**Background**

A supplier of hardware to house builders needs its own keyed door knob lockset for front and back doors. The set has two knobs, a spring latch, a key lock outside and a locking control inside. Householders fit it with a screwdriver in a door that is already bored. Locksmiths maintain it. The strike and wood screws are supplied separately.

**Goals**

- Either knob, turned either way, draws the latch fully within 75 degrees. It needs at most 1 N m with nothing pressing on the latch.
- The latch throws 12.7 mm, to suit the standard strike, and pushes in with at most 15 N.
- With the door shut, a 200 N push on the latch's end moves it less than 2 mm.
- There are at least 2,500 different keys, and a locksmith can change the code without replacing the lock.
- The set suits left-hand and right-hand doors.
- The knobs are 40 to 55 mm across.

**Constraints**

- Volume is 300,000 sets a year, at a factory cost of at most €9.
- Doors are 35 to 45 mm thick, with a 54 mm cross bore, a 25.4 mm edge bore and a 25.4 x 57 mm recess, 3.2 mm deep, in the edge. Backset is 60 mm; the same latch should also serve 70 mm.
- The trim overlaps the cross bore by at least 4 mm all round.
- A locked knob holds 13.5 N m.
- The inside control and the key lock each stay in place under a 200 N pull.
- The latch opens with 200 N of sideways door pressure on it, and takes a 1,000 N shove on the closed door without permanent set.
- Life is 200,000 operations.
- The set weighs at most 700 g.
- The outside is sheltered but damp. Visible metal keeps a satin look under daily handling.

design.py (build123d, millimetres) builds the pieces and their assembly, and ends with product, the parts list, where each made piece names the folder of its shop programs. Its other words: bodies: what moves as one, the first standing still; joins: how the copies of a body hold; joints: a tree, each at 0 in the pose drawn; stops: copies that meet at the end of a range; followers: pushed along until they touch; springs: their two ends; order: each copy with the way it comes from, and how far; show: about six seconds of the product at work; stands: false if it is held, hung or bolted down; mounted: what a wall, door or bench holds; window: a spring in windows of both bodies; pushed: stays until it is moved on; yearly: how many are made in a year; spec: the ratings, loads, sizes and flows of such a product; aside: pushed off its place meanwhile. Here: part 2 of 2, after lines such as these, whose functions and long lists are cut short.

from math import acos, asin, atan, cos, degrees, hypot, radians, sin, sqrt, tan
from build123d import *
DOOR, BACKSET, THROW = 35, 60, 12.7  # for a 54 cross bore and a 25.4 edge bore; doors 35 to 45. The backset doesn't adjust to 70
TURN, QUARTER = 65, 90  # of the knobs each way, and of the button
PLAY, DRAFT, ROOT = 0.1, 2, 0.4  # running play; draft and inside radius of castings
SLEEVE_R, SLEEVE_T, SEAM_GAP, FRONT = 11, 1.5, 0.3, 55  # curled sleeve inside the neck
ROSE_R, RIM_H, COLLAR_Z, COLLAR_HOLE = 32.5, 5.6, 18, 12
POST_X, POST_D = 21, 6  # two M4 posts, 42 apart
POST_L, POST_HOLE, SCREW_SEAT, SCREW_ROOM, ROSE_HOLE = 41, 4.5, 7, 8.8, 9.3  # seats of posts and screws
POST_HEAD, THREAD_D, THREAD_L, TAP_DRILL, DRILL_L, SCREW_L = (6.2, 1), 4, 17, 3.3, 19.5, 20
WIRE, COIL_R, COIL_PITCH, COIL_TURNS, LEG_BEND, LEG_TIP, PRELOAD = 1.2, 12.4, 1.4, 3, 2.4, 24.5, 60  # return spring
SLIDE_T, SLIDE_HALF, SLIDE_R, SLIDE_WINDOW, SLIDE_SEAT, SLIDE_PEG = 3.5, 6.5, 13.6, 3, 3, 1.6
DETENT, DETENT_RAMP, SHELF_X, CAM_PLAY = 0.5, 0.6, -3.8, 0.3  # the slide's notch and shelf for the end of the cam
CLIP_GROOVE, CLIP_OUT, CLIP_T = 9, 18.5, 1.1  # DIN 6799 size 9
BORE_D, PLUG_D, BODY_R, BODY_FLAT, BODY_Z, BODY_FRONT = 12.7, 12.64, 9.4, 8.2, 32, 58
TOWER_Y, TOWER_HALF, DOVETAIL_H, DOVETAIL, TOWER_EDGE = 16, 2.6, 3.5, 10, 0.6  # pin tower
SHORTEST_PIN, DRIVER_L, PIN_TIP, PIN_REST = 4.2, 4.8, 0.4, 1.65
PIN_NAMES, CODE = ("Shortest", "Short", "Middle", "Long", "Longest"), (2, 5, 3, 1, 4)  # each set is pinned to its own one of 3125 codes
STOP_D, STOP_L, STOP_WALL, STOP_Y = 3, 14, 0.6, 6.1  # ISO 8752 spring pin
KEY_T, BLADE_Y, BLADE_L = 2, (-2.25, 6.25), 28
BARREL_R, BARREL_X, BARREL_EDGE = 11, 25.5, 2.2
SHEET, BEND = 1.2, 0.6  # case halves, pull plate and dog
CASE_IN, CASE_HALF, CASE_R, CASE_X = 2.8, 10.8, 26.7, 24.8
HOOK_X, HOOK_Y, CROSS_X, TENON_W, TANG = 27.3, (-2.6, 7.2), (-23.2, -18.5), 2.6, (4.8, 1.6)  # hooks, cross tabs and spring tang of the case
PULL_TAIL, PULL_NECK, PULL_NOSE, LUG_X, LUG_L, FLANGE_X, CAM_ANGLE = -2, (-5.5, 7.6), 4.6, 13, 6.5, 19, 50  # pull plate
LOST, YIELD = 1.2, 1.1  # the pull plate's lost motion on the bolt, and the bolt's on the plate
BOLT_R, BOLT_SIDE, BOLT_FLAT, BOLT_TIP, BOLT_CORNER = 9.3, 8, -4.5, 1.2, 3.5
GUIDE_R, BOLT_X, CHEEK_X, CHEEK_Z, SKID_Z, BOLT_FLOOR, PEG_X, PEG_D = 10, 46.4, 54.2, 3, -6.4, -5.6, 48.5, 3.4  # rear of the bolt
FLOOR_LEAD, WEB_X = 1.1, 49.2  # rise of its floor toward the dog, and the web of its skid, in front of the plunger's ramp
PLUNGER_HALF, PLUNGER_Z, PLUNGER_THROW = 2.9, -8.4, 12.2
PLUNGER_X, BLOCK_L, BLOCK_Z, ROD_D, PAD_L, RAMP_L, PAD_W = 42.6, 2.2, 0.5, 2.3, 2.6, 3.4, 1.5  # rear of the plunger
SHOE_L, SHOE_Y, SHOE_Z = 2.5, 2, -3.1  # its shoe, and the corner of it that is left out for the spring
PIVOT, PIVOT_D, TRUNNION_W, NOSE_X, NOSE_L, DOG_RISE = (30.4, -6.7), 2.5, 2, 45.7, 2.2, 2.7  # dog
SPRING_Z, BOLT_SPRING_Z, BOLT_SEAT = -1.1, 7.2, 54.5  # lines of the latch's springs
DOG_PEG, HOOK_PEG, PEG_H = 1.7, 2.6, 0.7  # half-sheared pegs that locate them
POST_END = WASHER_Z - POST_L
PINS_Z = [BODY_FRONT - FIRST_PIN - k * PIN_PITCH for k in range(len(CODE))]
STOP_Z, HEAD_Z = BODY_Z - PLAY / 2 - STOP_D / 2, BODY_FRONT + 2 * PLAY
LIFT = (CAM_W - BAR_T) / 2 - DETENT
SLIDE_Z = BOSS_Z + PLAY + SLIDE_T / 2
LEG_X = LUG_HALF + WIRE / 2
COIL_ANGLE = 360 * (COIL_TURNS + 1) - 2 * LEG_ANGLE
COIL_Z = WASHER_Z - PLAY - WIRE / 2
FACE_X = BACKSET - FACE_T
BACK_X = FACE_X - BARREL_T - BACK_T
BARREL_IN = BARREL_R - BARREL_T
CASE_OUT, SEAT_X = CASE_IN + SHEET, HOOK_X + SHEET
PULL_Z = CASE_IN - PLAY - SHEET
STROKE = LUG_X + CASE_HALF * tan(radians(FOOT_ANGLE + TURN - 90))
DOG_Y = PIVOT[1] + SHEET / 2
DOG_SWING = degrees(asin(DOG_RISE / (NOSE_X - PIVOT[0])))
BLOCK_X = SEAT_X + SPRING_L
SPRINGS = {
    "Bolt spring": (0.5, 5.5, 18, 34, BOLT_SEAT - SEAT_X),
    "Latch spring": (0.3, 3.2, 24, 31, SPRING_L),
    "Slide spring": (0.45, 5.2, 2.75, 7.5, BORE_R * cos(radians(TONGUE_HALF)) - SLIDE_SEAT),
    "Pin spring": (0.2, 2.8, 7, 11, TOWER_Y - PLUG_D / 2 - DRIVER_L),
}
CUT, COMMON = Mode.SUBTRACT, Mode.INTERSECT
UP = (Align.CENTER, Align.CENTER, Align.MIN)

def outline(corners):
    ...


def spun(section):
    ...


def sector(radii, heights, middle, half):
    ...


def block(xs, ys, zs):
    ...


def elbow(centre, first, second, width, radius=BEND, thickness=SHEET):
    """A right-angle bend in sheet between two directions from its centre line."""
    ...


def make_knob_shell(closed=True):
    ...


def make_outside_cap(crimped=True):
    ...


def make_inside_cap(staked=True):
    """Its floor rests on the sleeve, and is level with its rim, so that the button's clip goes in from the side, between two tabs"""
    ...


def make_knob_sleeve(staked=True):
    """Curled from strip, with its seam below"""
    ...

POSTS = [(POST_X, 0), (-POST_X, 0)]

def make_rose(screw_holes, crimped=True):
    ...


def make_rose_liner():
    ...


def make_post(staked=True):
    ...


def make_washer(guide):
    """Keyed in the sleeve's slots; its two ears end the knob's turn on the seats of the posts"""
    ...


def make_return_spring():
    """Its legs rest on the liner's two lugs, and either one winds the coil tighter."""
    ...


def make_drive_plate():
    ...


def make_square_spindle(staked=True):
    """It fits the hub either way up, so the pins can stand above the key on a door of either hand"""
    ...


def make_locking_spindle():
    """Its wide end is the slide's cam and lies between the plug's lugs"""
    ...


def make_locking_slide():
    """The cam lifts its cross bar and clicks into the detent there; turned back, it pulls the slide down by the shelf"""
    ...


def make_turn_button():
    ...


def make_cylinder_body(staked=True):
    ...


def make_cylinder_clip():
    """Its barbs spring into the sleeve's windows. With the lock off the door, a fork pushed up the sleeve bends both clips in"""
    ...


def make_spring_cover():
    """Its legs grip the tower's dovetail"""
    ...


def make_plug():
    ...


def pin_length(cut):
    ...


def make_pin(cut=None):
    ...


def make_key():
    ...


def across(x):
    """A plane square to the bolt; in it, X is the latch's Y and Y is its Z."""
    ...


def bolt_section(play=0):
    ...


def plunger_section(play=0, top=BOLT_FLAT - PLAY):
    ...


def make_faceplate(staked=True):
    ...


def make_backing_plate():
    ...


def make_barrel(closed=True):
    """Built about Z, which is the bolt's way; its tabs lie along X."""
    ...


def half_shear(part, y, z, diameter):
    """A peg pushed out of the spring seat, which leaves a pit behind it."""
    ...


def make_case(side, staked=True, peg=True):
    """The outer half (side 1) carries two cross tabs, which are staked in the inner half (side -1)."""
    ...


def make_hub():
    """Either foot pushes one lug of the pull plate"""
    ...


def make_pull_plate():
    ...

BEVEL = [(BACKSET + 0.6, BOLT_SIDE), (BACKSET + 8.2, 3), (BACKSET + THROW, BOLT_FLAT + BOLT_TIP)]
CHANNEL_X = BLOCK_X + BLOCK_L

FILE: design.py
def dog_room():
    """Cored from below, between the bolt's cheek and its skid; a web ties the skid to the bolt"""
    web = [(WEB_X, SKID_Z, ROOT), (WEB_X, BOLT_FLAT), (CHEEK_X, 0), (CHEEK_X, CHEEK_Z), (0, CHEEK_Z)]
    floor = [(FACE_X + 0.8, SKID_Z), (FACE_X + 0.8, BARREL_R), (0, BARREL_R)]
    with BuildPart() as room:
        for y, corners in ((-PLUNGER_HALF - 3 * PLAY, web), (BOLT_FLOOR, floor)):
            with BuildSketch(Plane.XZ.offset(-y)):
                add(outline([(0, SKID_Z), *corners]))
            extrude(amount=2 * BARREL_R, dir=(0, -1, 0), taper=-DRAFT / 2)
        with BuildSketch(Plane.XY.offset(SKID_Z)):  # the floor rises toward the rear, and rides over the lowered dog
            add(outline([(0, BOLT_FLOOR), (CHEEK_X, BOLT_FLOOR), (BOLT_X, BOLT_FLOOR + FLOOR_LEAD), (0, BOLT_FLOOR + FLOOR_LEAD)]))
        extrude(amount=BARREL_R - SKID_Z, dir=(0, 0, 1))
    return room.part


def make_bolt():
    tip, lean, half = BACKSET + THROW, tan(radians(DRAFT / 2)), PLUNGER_HALF + 2 * PLAY
    with BuildPart() as guide:  # it runs in the barrel on its cheek, wall and skid, and stops behind the backing plate
        with BuildSketch(across(BOLT_X)):
            Circle(GUIDE_R)
        extrude(amount=BACK_X - BOLT_X)
        with BuildSketch(Plane.XZ):
            add(outline([(BOLT_X, 0), (BOLT_X, CHEEK_Z), (BOLT_X + (GUIDE_R - CHEEK_Z) * lean, GUIDE_R), (BACK_X - GUIDE_R * lean, GUIDE_R), (BACK_X, 0),
                         (BACK_X - GUIDE_R * lean, -GUIDE_R), (BOLT_X + GUIDE_R * lean, -GUIDE_R)]))
        extrude(amount=GUIDE_R + 1, both=True, mode=COMMON)
        with BuildSketch(Plane.XY.offset(CHEEK_Z)):  # room for the pull plate's nose
            add(outline([(0, -half - PLAY), (CHEEK_X, -half - PLAY), (CHEEK_X, PULL_NOSE + 3 * PLAY, ROOT), (0, PULL_NOSE + 3 * PLAY)]))
        extrude(amount=-CHEEK_Z - GUIDE_R, taper=-DRAFT / 2, mode=CUT)
    with BuildPart() as bolt:
        with BuildSketch(across(BACK_X - 1)):
            add(bolt_section())
        extrude(amount=tip - BACK_X + 1, dir=(1, 0, 0))
        with BuildSketch(Plane.XZ):
            with BuildLine():
                arc = ThreePointArc(*BEVEL)
                Polyline(arc @ 1, (tip + 1, BOLT_FLAT + BOLT_TIP), (tip + 1, GUIDE_R), (BEVEL[0][0], GUIDE_R), arc @ 0)
            make_face()
        extrude(amount=GUIDE_R, both=True, mode=CUT)
        with BuildSketch():
            RectangleRounded(2 * tip, 2 * (BOLT_R + PLAY), BOLT_CORNER)
        extrude(amount=GUIDE_R, both=True, mode=COMMON)
        add(guide)
        add(dog_room(), mode=CUT)
        with BuildSketch(Plane.XY.offset(PULL_Z)):  # the plunger's seat
            RectangleRounded(2 * CHANNEL_X, 2 * half, PLAY)
        extrude(amount=BOLT_FLAT - PULL_Z, taper=-DRAFT / 2, mode=CUT)
        with BuildSketch(Plane.XY.offset(BOLT_FLAT)):
            Rectangle(2 * BACKSET, 2 * (half + PLAY))
        extrude(amount=-GUIDE_R, taper=-DRAFT / 2, mode=CUT)
        with BuildSketch(Plane.XY.offset(BOLT_FLAT)):  # cored under the plunger
            with Locations((BACKSET + 0.6, 0)):
                RectangleRounded(12.4, 2 * PLUNGER_HALF - 1.4, 0.5)
        extrude(amount=PULL_Z - BOLT_FLAT, taper=DRAFT, mode=CUT)
        pocket = SPRINGS["Bolt spring"][1] + 0.3
        with BuildSketch(Plane((BOLT_SEAT, 0, BOLT_SPRING_Z - pocket / 2), x_dir=(0, 1, 0), z_dir=(1, 0, -lean))):  # spring pocket
            SlotOverall(2 * pocket, pocket, rotation=90, align=(Align.MIN, Align.CENTER))
        extrude(amount=BOLT_SEAT - BOLT_X + 1, dir=(-1, 0, 0), mode=CUT)
        with Locations((PEG_X, 0, PULL_Z - 2 * PLAY)):
            Cylinder(PEG_D / 2, CHEEK_Z - PULL_Z + 2 * PLAY, align=UP)
    return bolt.part


def make_plunger():
    top, tip = BOLT_FLAT - PLAY, BACKSET + PLUNGER_THROW
    with BuildPart() as plunger:
        with BuildSketch(across(PLUNGER_X)):
            add(plunger_section())
        extrude(amount=tip - PLUNGER_X, dir=(1, 0, 0))
        fillet(faces().sort_by(Axis.X)[-1].edges().filter_by(lambda e: e.center().Z < top - 0.01), 1.5)
        with BuildSketch(across(PLUNGER_X)):  # runs in the barrel
            Circle(GUIDE_R)
            with Locations((0, top)):
                Rectangle(2 * PLUNGER_HALF, GUIDE_R, align=(Align.CENTER, Align.MAX), mode=COMMON)
        extrude(amount=BACK_X - 0.3 - PLUNGER_X)
        add(block((BLOCK_X, CHANNEL_X), (-PLUNGER_HALF, PLUNGER_HALF), (top, BLOCK_Z)))  # spring seat, which the bolt pushes; it passes under the bolt's peg
        with BuildSketch(across(BLOCK_X)):
            with Locations((0, SPRING_Z)):
                Circle(ROD_D / 2)
        extrude(amount=PLUNGER_X + SHOE_L + 2 * PLAY - BLOCK_X)
        with BuildSketch(Plane.XY.offset(top)):  # pad that holds the dog clear
            pad = PLUNGER_X + PAD_L
            add(outline([(PLUNGER_X, 0), (PLUNGER_X + PLAY, DOG_Y, 0.4), (pad, DOG_Y, 1), (pad + 2 * RAMP_L, DOG_Y + 2 * DOG_RISE + 0.4), (pad + 2 * RAMP_L, 0)]))
        extrude(amount=PAD_W, dir=(0, 0, -1))
        with BuildPart():  # shoe that runs under the pull plate, and takes the dog's thrust to the barrel's wall
            with BuildSketch(Plane.XZ):
                with Locations((PLUNGER_X, top - 1)):
                    Rectangle(SHOE_L, PULL_Z - 2 * PLAY - top + 1, align=Align.MIN)
            extrude(amount=-BARREL_R, taper=DRAFT / 2)
            add(block((0, BACKSET), (0, SHOE_Y), (SHOE_Z, PULL_Z)), mode=CUT)
            with Locations(across(PLUNGER_X)):
                Cylinder(BARREL_IN - PLAY, SHOE_L, align=UP, mode=COMMON)
    return plunger.part


DOG_LEG = (2 * PLAY - CASE_IN, PULL_Z - 4 * PLAY)


def make_dog(peg=True):
    """The plunger's spring stands on its leg and swings its nose up behind the bolt"""
    leg, half, root, finger = DOG_LEG, CASE_IN - 2 * PLAY, SEAT_X + BEND, BOLT_FLAT - PAD_W
    front, back = PIVOT[0] + TRUNNION_W / 2, PIVOT[0] - TRUNNION_W / 2
    with BuildPart() as dog:
        with BuildSketch(Plane.XZ.offset(-DOG_Y)):
            add(outline([(root, leg[0]), (back, -half), (back, -CASE_OUT), (front, -CASE_OUT), (front, -half), (NOSE_X - NOSE_L, -half, 0.6), (NOSE_X - NOSE_L, finger, 0.6),
                         (NOSE_X, finger, 0.6), (NOSE_X, 6.5, 0.6), (NOSE_X - 4, 6.5, 1), (NOSE_X - 10, half, 2), (front, half), (front, CASE_OUT), (back, CASE_OUT),
                         (back, leg[1]), (root, leg[1])]))
        extrude(amount=SHEET, dir=(0, -1, 0))
        add(elbow((root, DOG_Y + BEND, sum(leg) / 2), (0, -1, 0), (-1, 0, 0), leg[1] - leg[0]))
        add(block((HOOK_X, SEAT_X), (DOG_Y + BEND, 2), leg))
    return half_shear(dog.part, 0, sum(leg) / 2, DOG_PEG) if peg else dog.part


def make_spring(name):
    wire, outer, _, _, length = SPRINGS[name]
    return sector((outer / 2 - wire, outer / 2), (0, length), 0, 180)


def make_screw():
    """ISO 7045 M4 pan head with a cross recess"""
    with BuildPart() as screw:
        add(spun(outline([(0, -SCREW_L), (1.55, -SCREW_L), (2, 0.5 - SCREW_L), (2, 0), (4, 0), (4, 1.4), (2.45, 3.1), (0, 3.1)])))
        with BuildSketch(Plane.XY.offset(3.1)):
            with PolarLocations(0, 2, 0, 180):
                Rectangle(4.4, 1)
        extrude(amount=-2, mode=CUT)
    return screw.part


def make_stop_pin():
    """ISO 8752 slotted spring pin, squeezed from 3.3 to the size of its hole"""
    return sector((STOP_D / 2 - STOP_WALL, STOP_D / 2), (0, STOP_L), 0, 170)


def make_clip():
    """DIN 6799 E-clip"""
    with BuildPart() as clip:
        with BuildSketch():
            Circle(CLIP_OUT / 2)
            Circle(CLIP_GROOVE / 2, mode=CUT)
            Rectangle(CLIP_OUT, 0.85 * CLIP_GROOVE, align=(Align.MIN, Align.CENTER), mode=CUT)
        extrude(amount=CLIP_T)
    return clip.part


OUT = Location((0, -DOOR / 2, ROSE_R), (90, 0, 0))
IN = Location((0, DOOR / 2, ROSE_R), (-90, 0, 0))
LATCH = Location((0, 0, ROSE_R), (90, 0, 0))
ALONG_X, UPWARD = Rot(Y=90), Rot(X=-90)

if __name__ == "__main__":
    shell, sleeve, liner, plate, coil = make_knob_shell(), make_knob_sleeve(), make_rose_liner(), make_drive_plate(), make_return_spring()

    post, screw, leaf, driver = make_post(), make_screw(), make_cylinder_clip(), make_pin()
    latch_spring, pin_spring = make_spring("Latch spring"), make_spring("Pin spring")
    stacks = [OUT * Location((0, -PLUG_D / 2, z)) * UPWARD for z in PINS_Z]
    assembly = Compound(children=[
        *[side * shell for side in (OUT, IN)],  # Knob shell
        OUT * make_outside_cap(),  # Outside cap-1
        IN * Rot(Z=45) * make_inside_cap(),  # Inside cap-1
        *[side * sleeve for side in (OUT, IN)],  # Knob sleeve
        OUT * make_rose(False),  # Outside rose-1
        IN * make_rose(True),  # Inside rose-1
        *[side * liner for side in (OUT, IN)],  # Rose liner
        OUT * make_washer(True),  # Guide washer-1
        IN * make_washer(False),  # Thrust washer-1
        *[side * coil for side in (OUT, IN)],  # Return spring
        *[side * plate for side in (OUT, IN)],  # Drive plate
        *[OUT * Location(at) * post for at in POSTS],  # Post
        *[IN * Location((*at, SCREW_SEAT)) * screw for at in POSTS],  # Through screw
        OUT * make_square_spindle(),  # Square spindle-1
        OUT * make_locking_spindle(),  # Locking spindle-1
        OUT * make_locking_slide(),  # Locking slide-1
        OUT * Location((0, SLIDE_SEAT, SLIDE_Z)) * UPWARD * make_spring("Slide spring"),  # Slide spring-1
        IN * make_turn_button(),  # Turn button-1
        IN * Location((0, 0, FRONT - PLAY - CLIP_T)) * make_clip(),  # E-clip-1
        OUT * make_cylinder_body(),  # Cylinder body-1
        *[OUT * Rot(Z=angle) * leaf for angle in (0, 180)],  # Cylinder clip
        OUT * make_plug(),  # Plug-1
        OUT * Location((0, STOP_Y, STOP_Z), (90, 0, 0)) * make_stop_pin(),  # Stop pin-1
        OUT * make_spring_cover(),  # Spring cover-1
        stacks[CODE.index(1)] * make_pin(1),  # Shortest key pin-1
        stacks[CODE.index(2)] * make_pin(2),  # Short key pin-1
        stacks[CODE.index(3)] * make_pin(3),  # Middle key pin-1
        stacks[CODE.index(4)] * make_pin(4),  # Long key pin-1
        stacks[CODE.index(5)] * make_pin(5),  # Longest key pin-1
        *[at * Location((0, 0, -DRIVER_L)) * driver for at in stacks],  # Driver pin
        *[at * Location((0, 0, PLUG_D / 2 - TOWER_Y)) * pin_spring for at in stacks],  # Pin spring
        OUT * make_key(),  # Key-1
        LATCH * make_faceplate(),  # Faceplate-1
        LATCH * make_backing_plate(),  # Backing plate-1
        LATCH * across(0).location * make_barrel(),  # Barrel-1
        LATCH * make_case(1),  # Outer case-1
        LATCH * make_case(-1),  # Inner case-1
        LATCH * make_hub(),  # Hub-1
        LATCH * make_pull_plate(),  # Pull plate-1
        LATCH * make_bolt(),  # Bolt-1
        LATCH * make_plunger(),  # Plunger-1
        LATCH * make_dog(),  # Dog-1
        LATCH * Location((SEAT_X, 0, BOLT_SPRING_Z)) * ALONG_X * make_spring("Bolt spring"),  # Bolt spring-1
        LATCH * Location((SEAT_X, 0, SPRING_Z)) * ALONG_X * latch_spring,  # Latch spring-1
        LATCH * Location((CROSS_X[1], CASE_HALF - SHEET / 2, SPRING_Z)) * ALONG_X * latch_spring,  # Latch spring-2
    ])


def placed(where, *point):
    return list((where * Location(point)).position)


def numbered(name, count=2):
    return [f"{name}-{k + 1}" for k in range(count)]


def put(copies, way=None, travel=20):
    return {"put": copies if isinstance(copies, list) else [copies], **({"from": way, "travel": travel} if way else {})}


def group(name, *steps):
    return {"group": name, "steps": list(steps)}


def joint(name, kind, on, at, axis, limits, **words):
    return {"name": name, "type": kind, "on": on, "moves": name, "at": at, "axis": axis, "range": limits, **words}


def seated(copy, first, second, where, start, way):
    end = Vector(start) + Vector(way) * SPRINGS[copy.rpartition("-")[0]][4]
    return {"copy": copy, "from": [first, placed(where, *start)], "to": [second, placed(where, *end)]}


AXIS, EDGE, INWARD, OUTWARD, ABOVE, BELOW = [0, 0, ROSE_R], [1, 0, 0], [0, 1, 0], [0, -1, 0], [0, 0, 1], [0, 0, -1]
SATIN, YELLOW, OLIVE = "stainless steel", "#b3a55c zinc steel", "#5d6a52 zinc steel"
MADE = {
    ("stainless steel 304", SATIN): ["Knob shell", "Outside cap", "Inside cap", "Outside rose", "Inside rose", "Faceplate", "Spring cover", "Pin spring"],
    ("steel DC01", YELLOW): ["Backing plate", "Barrel", "Pull plate", "Dog"],
    ("steel DC01", OLIVE): ["Guide washer", "Thrust washer", "Outer case", "Inner case"],
    ("case-hardening steel 16MnCr5", OLIVE): ["Drive plate"],
    ("structural steel S355", YELLOW): ["Knob sleeve", "Square spindle"],
    ("steel C45", YELLOW): ["Locking spindle"],
    ("cold-heading steel C10C", OLIVE): ["Post"],
    ("sintered steel", "blackened steel"): ["Hub", "Locking slide"],
    ("spring steel", "steel"): ["Return spring", "Bolt spring", "Latch spring", "Slide spring"],
    ("stainless spring steel 301", SATIN): ["Cylinder clip"],
    ("zinc", OLIVE): ["Rose liner", "Cylinder body"],
    ("zinc", "nickel"): ["Bolt", "Plunger", "Turn button"],
    ("brass C360", "nickel"): ["Plug"],
    ("brass C260", "brass"): [*[f"{name} key pin" for name in PIN_NAMES], "Driver pin"],
    ("brass C260", "nickel"): ["Key"],
}
PIECES = {name: {"folder": name.lower().replace(" ", "_"), "material": material, "finish": finish}
          for (material, finish), names in MADE.items() for name in names}
for name in ("Knob shell", "Knob sleeve", "Outside cap", "Inside cap", "Cylinder body", "Post", "Square spindle", "Faceplate", "Barrel", "Outer case", "Outside rose", "Inside rose"):
    PIECES[name]["set"] = True
for name in ("Spring cover", "Cylinder clip", "Return spring"):
    PIECES[name]["flexible"] = True
PIECES["Post"]["threads"] = [{"male": False, "d": THREAD_D, "pitch": 0.7, "from": [0, 0, POST_END], "to": [0, 0, POST_END + THREAD_L]}]
PIECES["Through screw"] = {"bought": f"ISO7045 M4x{SCREW_L}"}
PIECES["Stop pin"] = {"bought": f"slotted spring pin ISO 8752 {STOP_D} x {STOP_L}", "material": "spring steel", "finish": "blackened steel"}
PIECES["E-clip"] = {"bought": f"DIN6799 {CLIP_GROOVE}"}

KEY_PINS = [f"{PIN_NAMES[cut - 1]} key pin-1" for cut in CODE]
DRIVERS, PIN_SPRINGS, LEAVES = numbered("Driver pin", len(CODE)), numbered("Pin spring", len(CODE)), numbered("Cylinder clip")
PIN_TRAVEL = [[y + PLUG_D / 2 - pin_length(cut) for y in (BLADE_Y[0], PIN_REST)] for cut in CODE]

product = {
    "name": "Keyed-entry door knob lockset",
    "yearly": 300000,
    "pieces": PIECES,
    "bodies": {
        "frame": ["Rose liner-1"],
        "knobs": [*numbered("Knob shell"), *numbered("Knob sleeve"), *numbered("Drive plate"), "Guide washer-1", "Thrust washer-1", "Outside cap-1", "Inside cap-1",
                  "Square spindle-1", "Hub-1", "Cylinder body-1", *LEAVES, "Spring cover-1", "Slide spring-1", *PIN_SPRINGS],
        "plug": ["Plug-1", "Stop pin-1"],
        **{copy.lower(): [copy] for copy in KEY_PINS + DRIVERS},
        "key": ["Key-1"],
        "button": ["Turn button-1", "E-clip-1", "Locking spindle-1"],  # the spindle slides in the button's socket to suit the door
        "slide": ["Locking slide-1"],
        "pull": ["Pull plate-1", "Latch spring-2"],
        "bolt": ["Bolt-1"],
        "plunger": ["Plunger-1"],
        "dog": ["Dog-1"],
    },
    "joins": [
        *[[f"Knob shell-{k}", f"Knob sleeve-{k}", "stake"] for k in (1, 2)],
        *[[f"Knob sleeve-{k}", f"Drive plate-{k}", "stake"] for k in (1, 2)],
        ["Outside cap-1", "Cylinder body-1", "crimp"], ["Inside cap-1", "Knob shell-2", "stake"],
        *[["Cylinder body-1", leaf, "stake"] for leaf in LEAVES], *[[leaf, "Knob sleeve-1", "snap"] for leaf in LEAVES],
        ["Outside rose-1", "Rose liner-1", "crimp"], ["Inside rose-1", "Rose liner-2", "crimp"],
        *[[post, "Rose liner-1", "stake"] for post in numbered("Post")],
        ["Square spindle-1", "Drive plate-1", "stake"],
        ["Spring cover-1", "Cylinder body-1", "clamp"], ["Stop pin-1", "Plug-1", "press"],
        ["Outer case-1", "Inner case-1", "stake"],
        # The barrel's rim is closed and dented on the hooks, and its tabs are folded over the backing plate
        *[["Barrel-1", other, "stake"] for other in ("Outer case-1", "Inner case-1", "Backing plate-1")],
        ["Faceplate-1", "Backing plate-1", "stake"],
    ],
    "joints": [
        joint("knobs", "hinge", "frame", AXIS, INWARD, [-TURN, TURN]),
        joint("plug", "hinge", "knobs", AXIS, INWARD, [-QUARTER, QUARTER]),  # with the key in
        joint("key", "slide", "plug", AXIS, OUTWARD, [0, BLADE_L + 3], comes_out=True),
        *[joint(pin.lower(), "slide", "plug", placed(OUT, 0, -4, z), ABOVE, limits) for pin, z, limits in zip(KEY_PINS, PINS_Z, PIN_TRAVEL)],
        *[joint(pin.lower(), "slide", "knobs", placed(OUT, 0, -8, z), ABOVE, limits) for pin, z, limits in zip(DRIVERS, PINS_Z, PIN_TRAVEL)],
        joint("button", "hinge", "knobs", AXIS, INWARD, [0, QUARTER], holds_by=["Locking slide-1", "Locking spindle-1"]),
        joint("slide", "slide", "knobs", placed(OUT, 0, 0, SLIDE_Z), ABOVE, [0, LIFT + CAM_PLAY]),
        joint("pull", "slide", "frame", placed(LATCH, POST_X, 0, PULL_Z), EDGE, [-STROKE, 0]),
        joint("bolt", "slide", "pull", placed(LATCH, FACE_X, 0, 0), EDGE, [2 * PLAY - YIELD, LOST]),  # the strike pushes it in further, with the plate
        joint("plunger", "slide", "bolt", placed(LATCH, FACE_X, 0, PLUNGER_Z + 2), EDGE, [SEAT_X - PLUNGER_X, 0]),
        joint("dog", "hinge", "frame", placed(LATCH, *PIVOT, 0), OUTWARD, [0, DOG_SWING]),
    ],
    "stops": [
        *[{"joint": "knobs", "at": at, "between": ["Guide washer-1", "Rose liner-1"]} for at in (-TURN, TURN)],
        *[{"joint": "button", "at": at, "between": ["Locking spindle-1", "Guide washer-1"]} for at in (0, QUARTER)],
        *[{"joint": "plug", "at": at, "between": ["Stop pin-1", "Cylinder body-1"]} for at in (-QUARTER, QUARTER)],
        {"joint": "plunger", "at": 0, "between": ["Plunger-1", "Bolt-1"]},
        {"joint": "plunger", "at": SEAT_X - PLUNGER_X, "between": ["Plunger-1", "Inner case-1"]},
    ],
    "followers": [
        *[{"joint": pin.lower(), "between": [pin, "Key-1", "Plug-1"], "toward": 1} for pin in KEY_PINS],
        *[{"joint": driver.lower(), "between": [driver, pin, "Plug-1"], "toward": 1} for driver, pin in zip(DRIVERS, KEY_PINS)],
        {"joint": "button", "between": ["Locking spindle-1", "Plug-1"], "pushed": True},
        {"joint": "slide", "between": ["Locking slide-1", "Locking spindle-1"], "pushed": True},  # both ways; its spring holds it on the cam
        {"joint": "pull", "between": ["Pull plate-1", "Hub-1"], "toward": 1},
        {"joint": "bolt", "between": ["Bolt-1", "Pull plate-1", "Backing plate-1"], "toward": 1},
        {"joint": "dog", "between": ["Dog-1", "Plunger-1", "Pull plate-1", "Bolt-1"], "toward": 1},  # any of the three holds it down; risen, it blocks the bolt
    ],
    "springs": [
        # Each leg of a return spring lies against both a lug and a foot, and either leg may be the one that moves
        *[{"copy": f"Return spring-{k}", "from": ["frame", placed(side, LEG_X, -LEG_TIP, COIL_Z)], "window": True,
           "to": ["knobs", placed(side, LEG_X, LEG_TIP, COIL_Z - COIL_PITCH * COIL_ANGLE / 360)]} for k, side in ((1, OUT), (2, IN))],
        *[seated(spring, "knobs", driver.lower(), OUT, (0, -TOWER_Y, z), (0, 1, 0)) for spring, driver, z in zip(PIN_SPRINGS, DRIVERS, PINS_Z)],
        seated("Bolt spring-1", "frame", "bolt", LATCH, (SEAT_X, 0, BOLT_SPRING_Z), (1, 0, 0)),
        seated("Latch spring-1", "dog", "plunger", LATCH, (SEAT_X, 0, SPRING_Z), (1, 0, 0)),
        seated("Latch spring-2", "frame", "pull", LATCH, (CROSS_X[1], CASE_HALF - SHEET / 2, SPRING_Z), (1, 0, 0)),
        seated("Slide spring-1", "slide", "knobs", OUT, (0, SLIDE_SEAT, SLIDE_Z), (0, 1, 0)),
    ],
    "order": [
        group("latch", put("Inner case-1"), put("Hub-1", OUTWARD), put("Dog-1", OUTWARD), put("Pull plate-1", OUTWARD), put("Outer case-1", OUTWARD),
              put("Latch spring-2", ABOVE), {"put": ["Bolt-1"], "path": [[0, -1.6, 0], [25, 0, 0]]}, put("Bolt spring-1", OUTWARD),
              {"put": ["Plunger-1"], "path": [[-7, 0, 0], [0, 20, 0]]}, put("Latch spring-1", INWARD),
              put("Barrel-1", EDGE, 50), put("Backing plate-1", EDGE), put("Faceplate-1", EDGE)),
        group("cylinder", put("Cylinder body-1"), put("Outside cap-1", OUTWARD), put(LEAVES[0], EDGE), put(LEAVES[1], [-1, 0, 0]), put("Plug-1", OUTWARD, 40),
              put("Stop pin-1", BELOW), put(KEY_PINS, BELOW), put(DRIVERS, BELOW, 12), put(PIN_SPRINGS, BELOW, 12), put("Spring cover-1", INWARD, 25)),
        group("outside knob", put("Knob sleeve-1"), put("Knob shell-1", OUTWARD, 50)),
        group("button", put("Inside cap-1"), put("Turn button-1", INWARD, 25), put("E-clip-1", [-1, 0, 0], 35)),
        group("inside shell", put("Knob shell-2"), put("@button", INWARD, 25)),
        group("inside knob", put("Knob sleeve-2"), put("@inside shell", INWARD, 50)),
        group("slide", put("Locking slide-1"), put("Slide spring-1", INWARD)),
        group("driver", put("Drive plate-1"), put("Square spindle-1", INWARD)),
        group("outside half", put("Rose liner-1"), put(numbered("Post"), INWARD), put("Outside rose-1", OUTWARD), put("@outside knob", OUTWARD, 30),
              put("@slide", INWARD, 50), put("Guide washer-1", INWARD, 50), put("Return spring-1", INWARD, 50), put("@driver", INWARD, 50),
              put("Locking spindle-1", OUTWARD, 150), put("@cylinder", OUTWARD, 40)),
        group("inside half", put("Rose liner-2"), put("Inside rose-1", INWARD), put("@inside knob", INWARD, 30), put("Thrust washer-1", OUTWARD),
              put("Return spring-2", OUTWARD), put("Drive plate-2", OUTWARD)),
        put("@outside half"), put("@latch", INWARD, 85), put("@inside half", INWARD, 70),
        # The screws are tilted in past the ball and driven at a slant of 10 degrees
        *[{"put": [screw], "path": [[0, SCREW_L + 0.3, 0], [2 * way, 1, 0], [4 * way, 4, 0], [20 * way, 0, 0]]} for screw, way in zip(numbered("Through screw"), (1, -1))],
        {**put("Key-1", OUTWARD, 30), "aside": {pin: [0, 0, low] for pins in (KEY_PINS, DRIVERS) for pin, (low, _) in zip(pins, PIN_TRAVEL)}},
    ],
    "show": [
        *[{"move": {"plug": at}, "seconds": 0.8} for at in (QUARTER, -QUARTER, 0)],
        *[{"move": {"knobs": at}, "seconds": 1} for at in (TURN, 0)],
        *[{"move": {"plunger": at}, "seconds": 0.5} for at in (2 - PLUNGER_THROW, 0)],
    ],
    "spec": {
        "grams": 630,
        "work": [{"drive": "knobs", "by": "hand", "out": "pull", "travel": THROW + LOST}],  # the bolt follows the plate after its lost motion
        "loads": [{"joint": "knobs", "newton_metres": 13.5}],  # on the locked knob
    },
    "stands": False,
    # The through screws clamp the roses to the door. Door, strike and their wood screws are left out
    "mounted": ["Rose liner-1", "Rose liner-2", "Backing plate-1"],
}
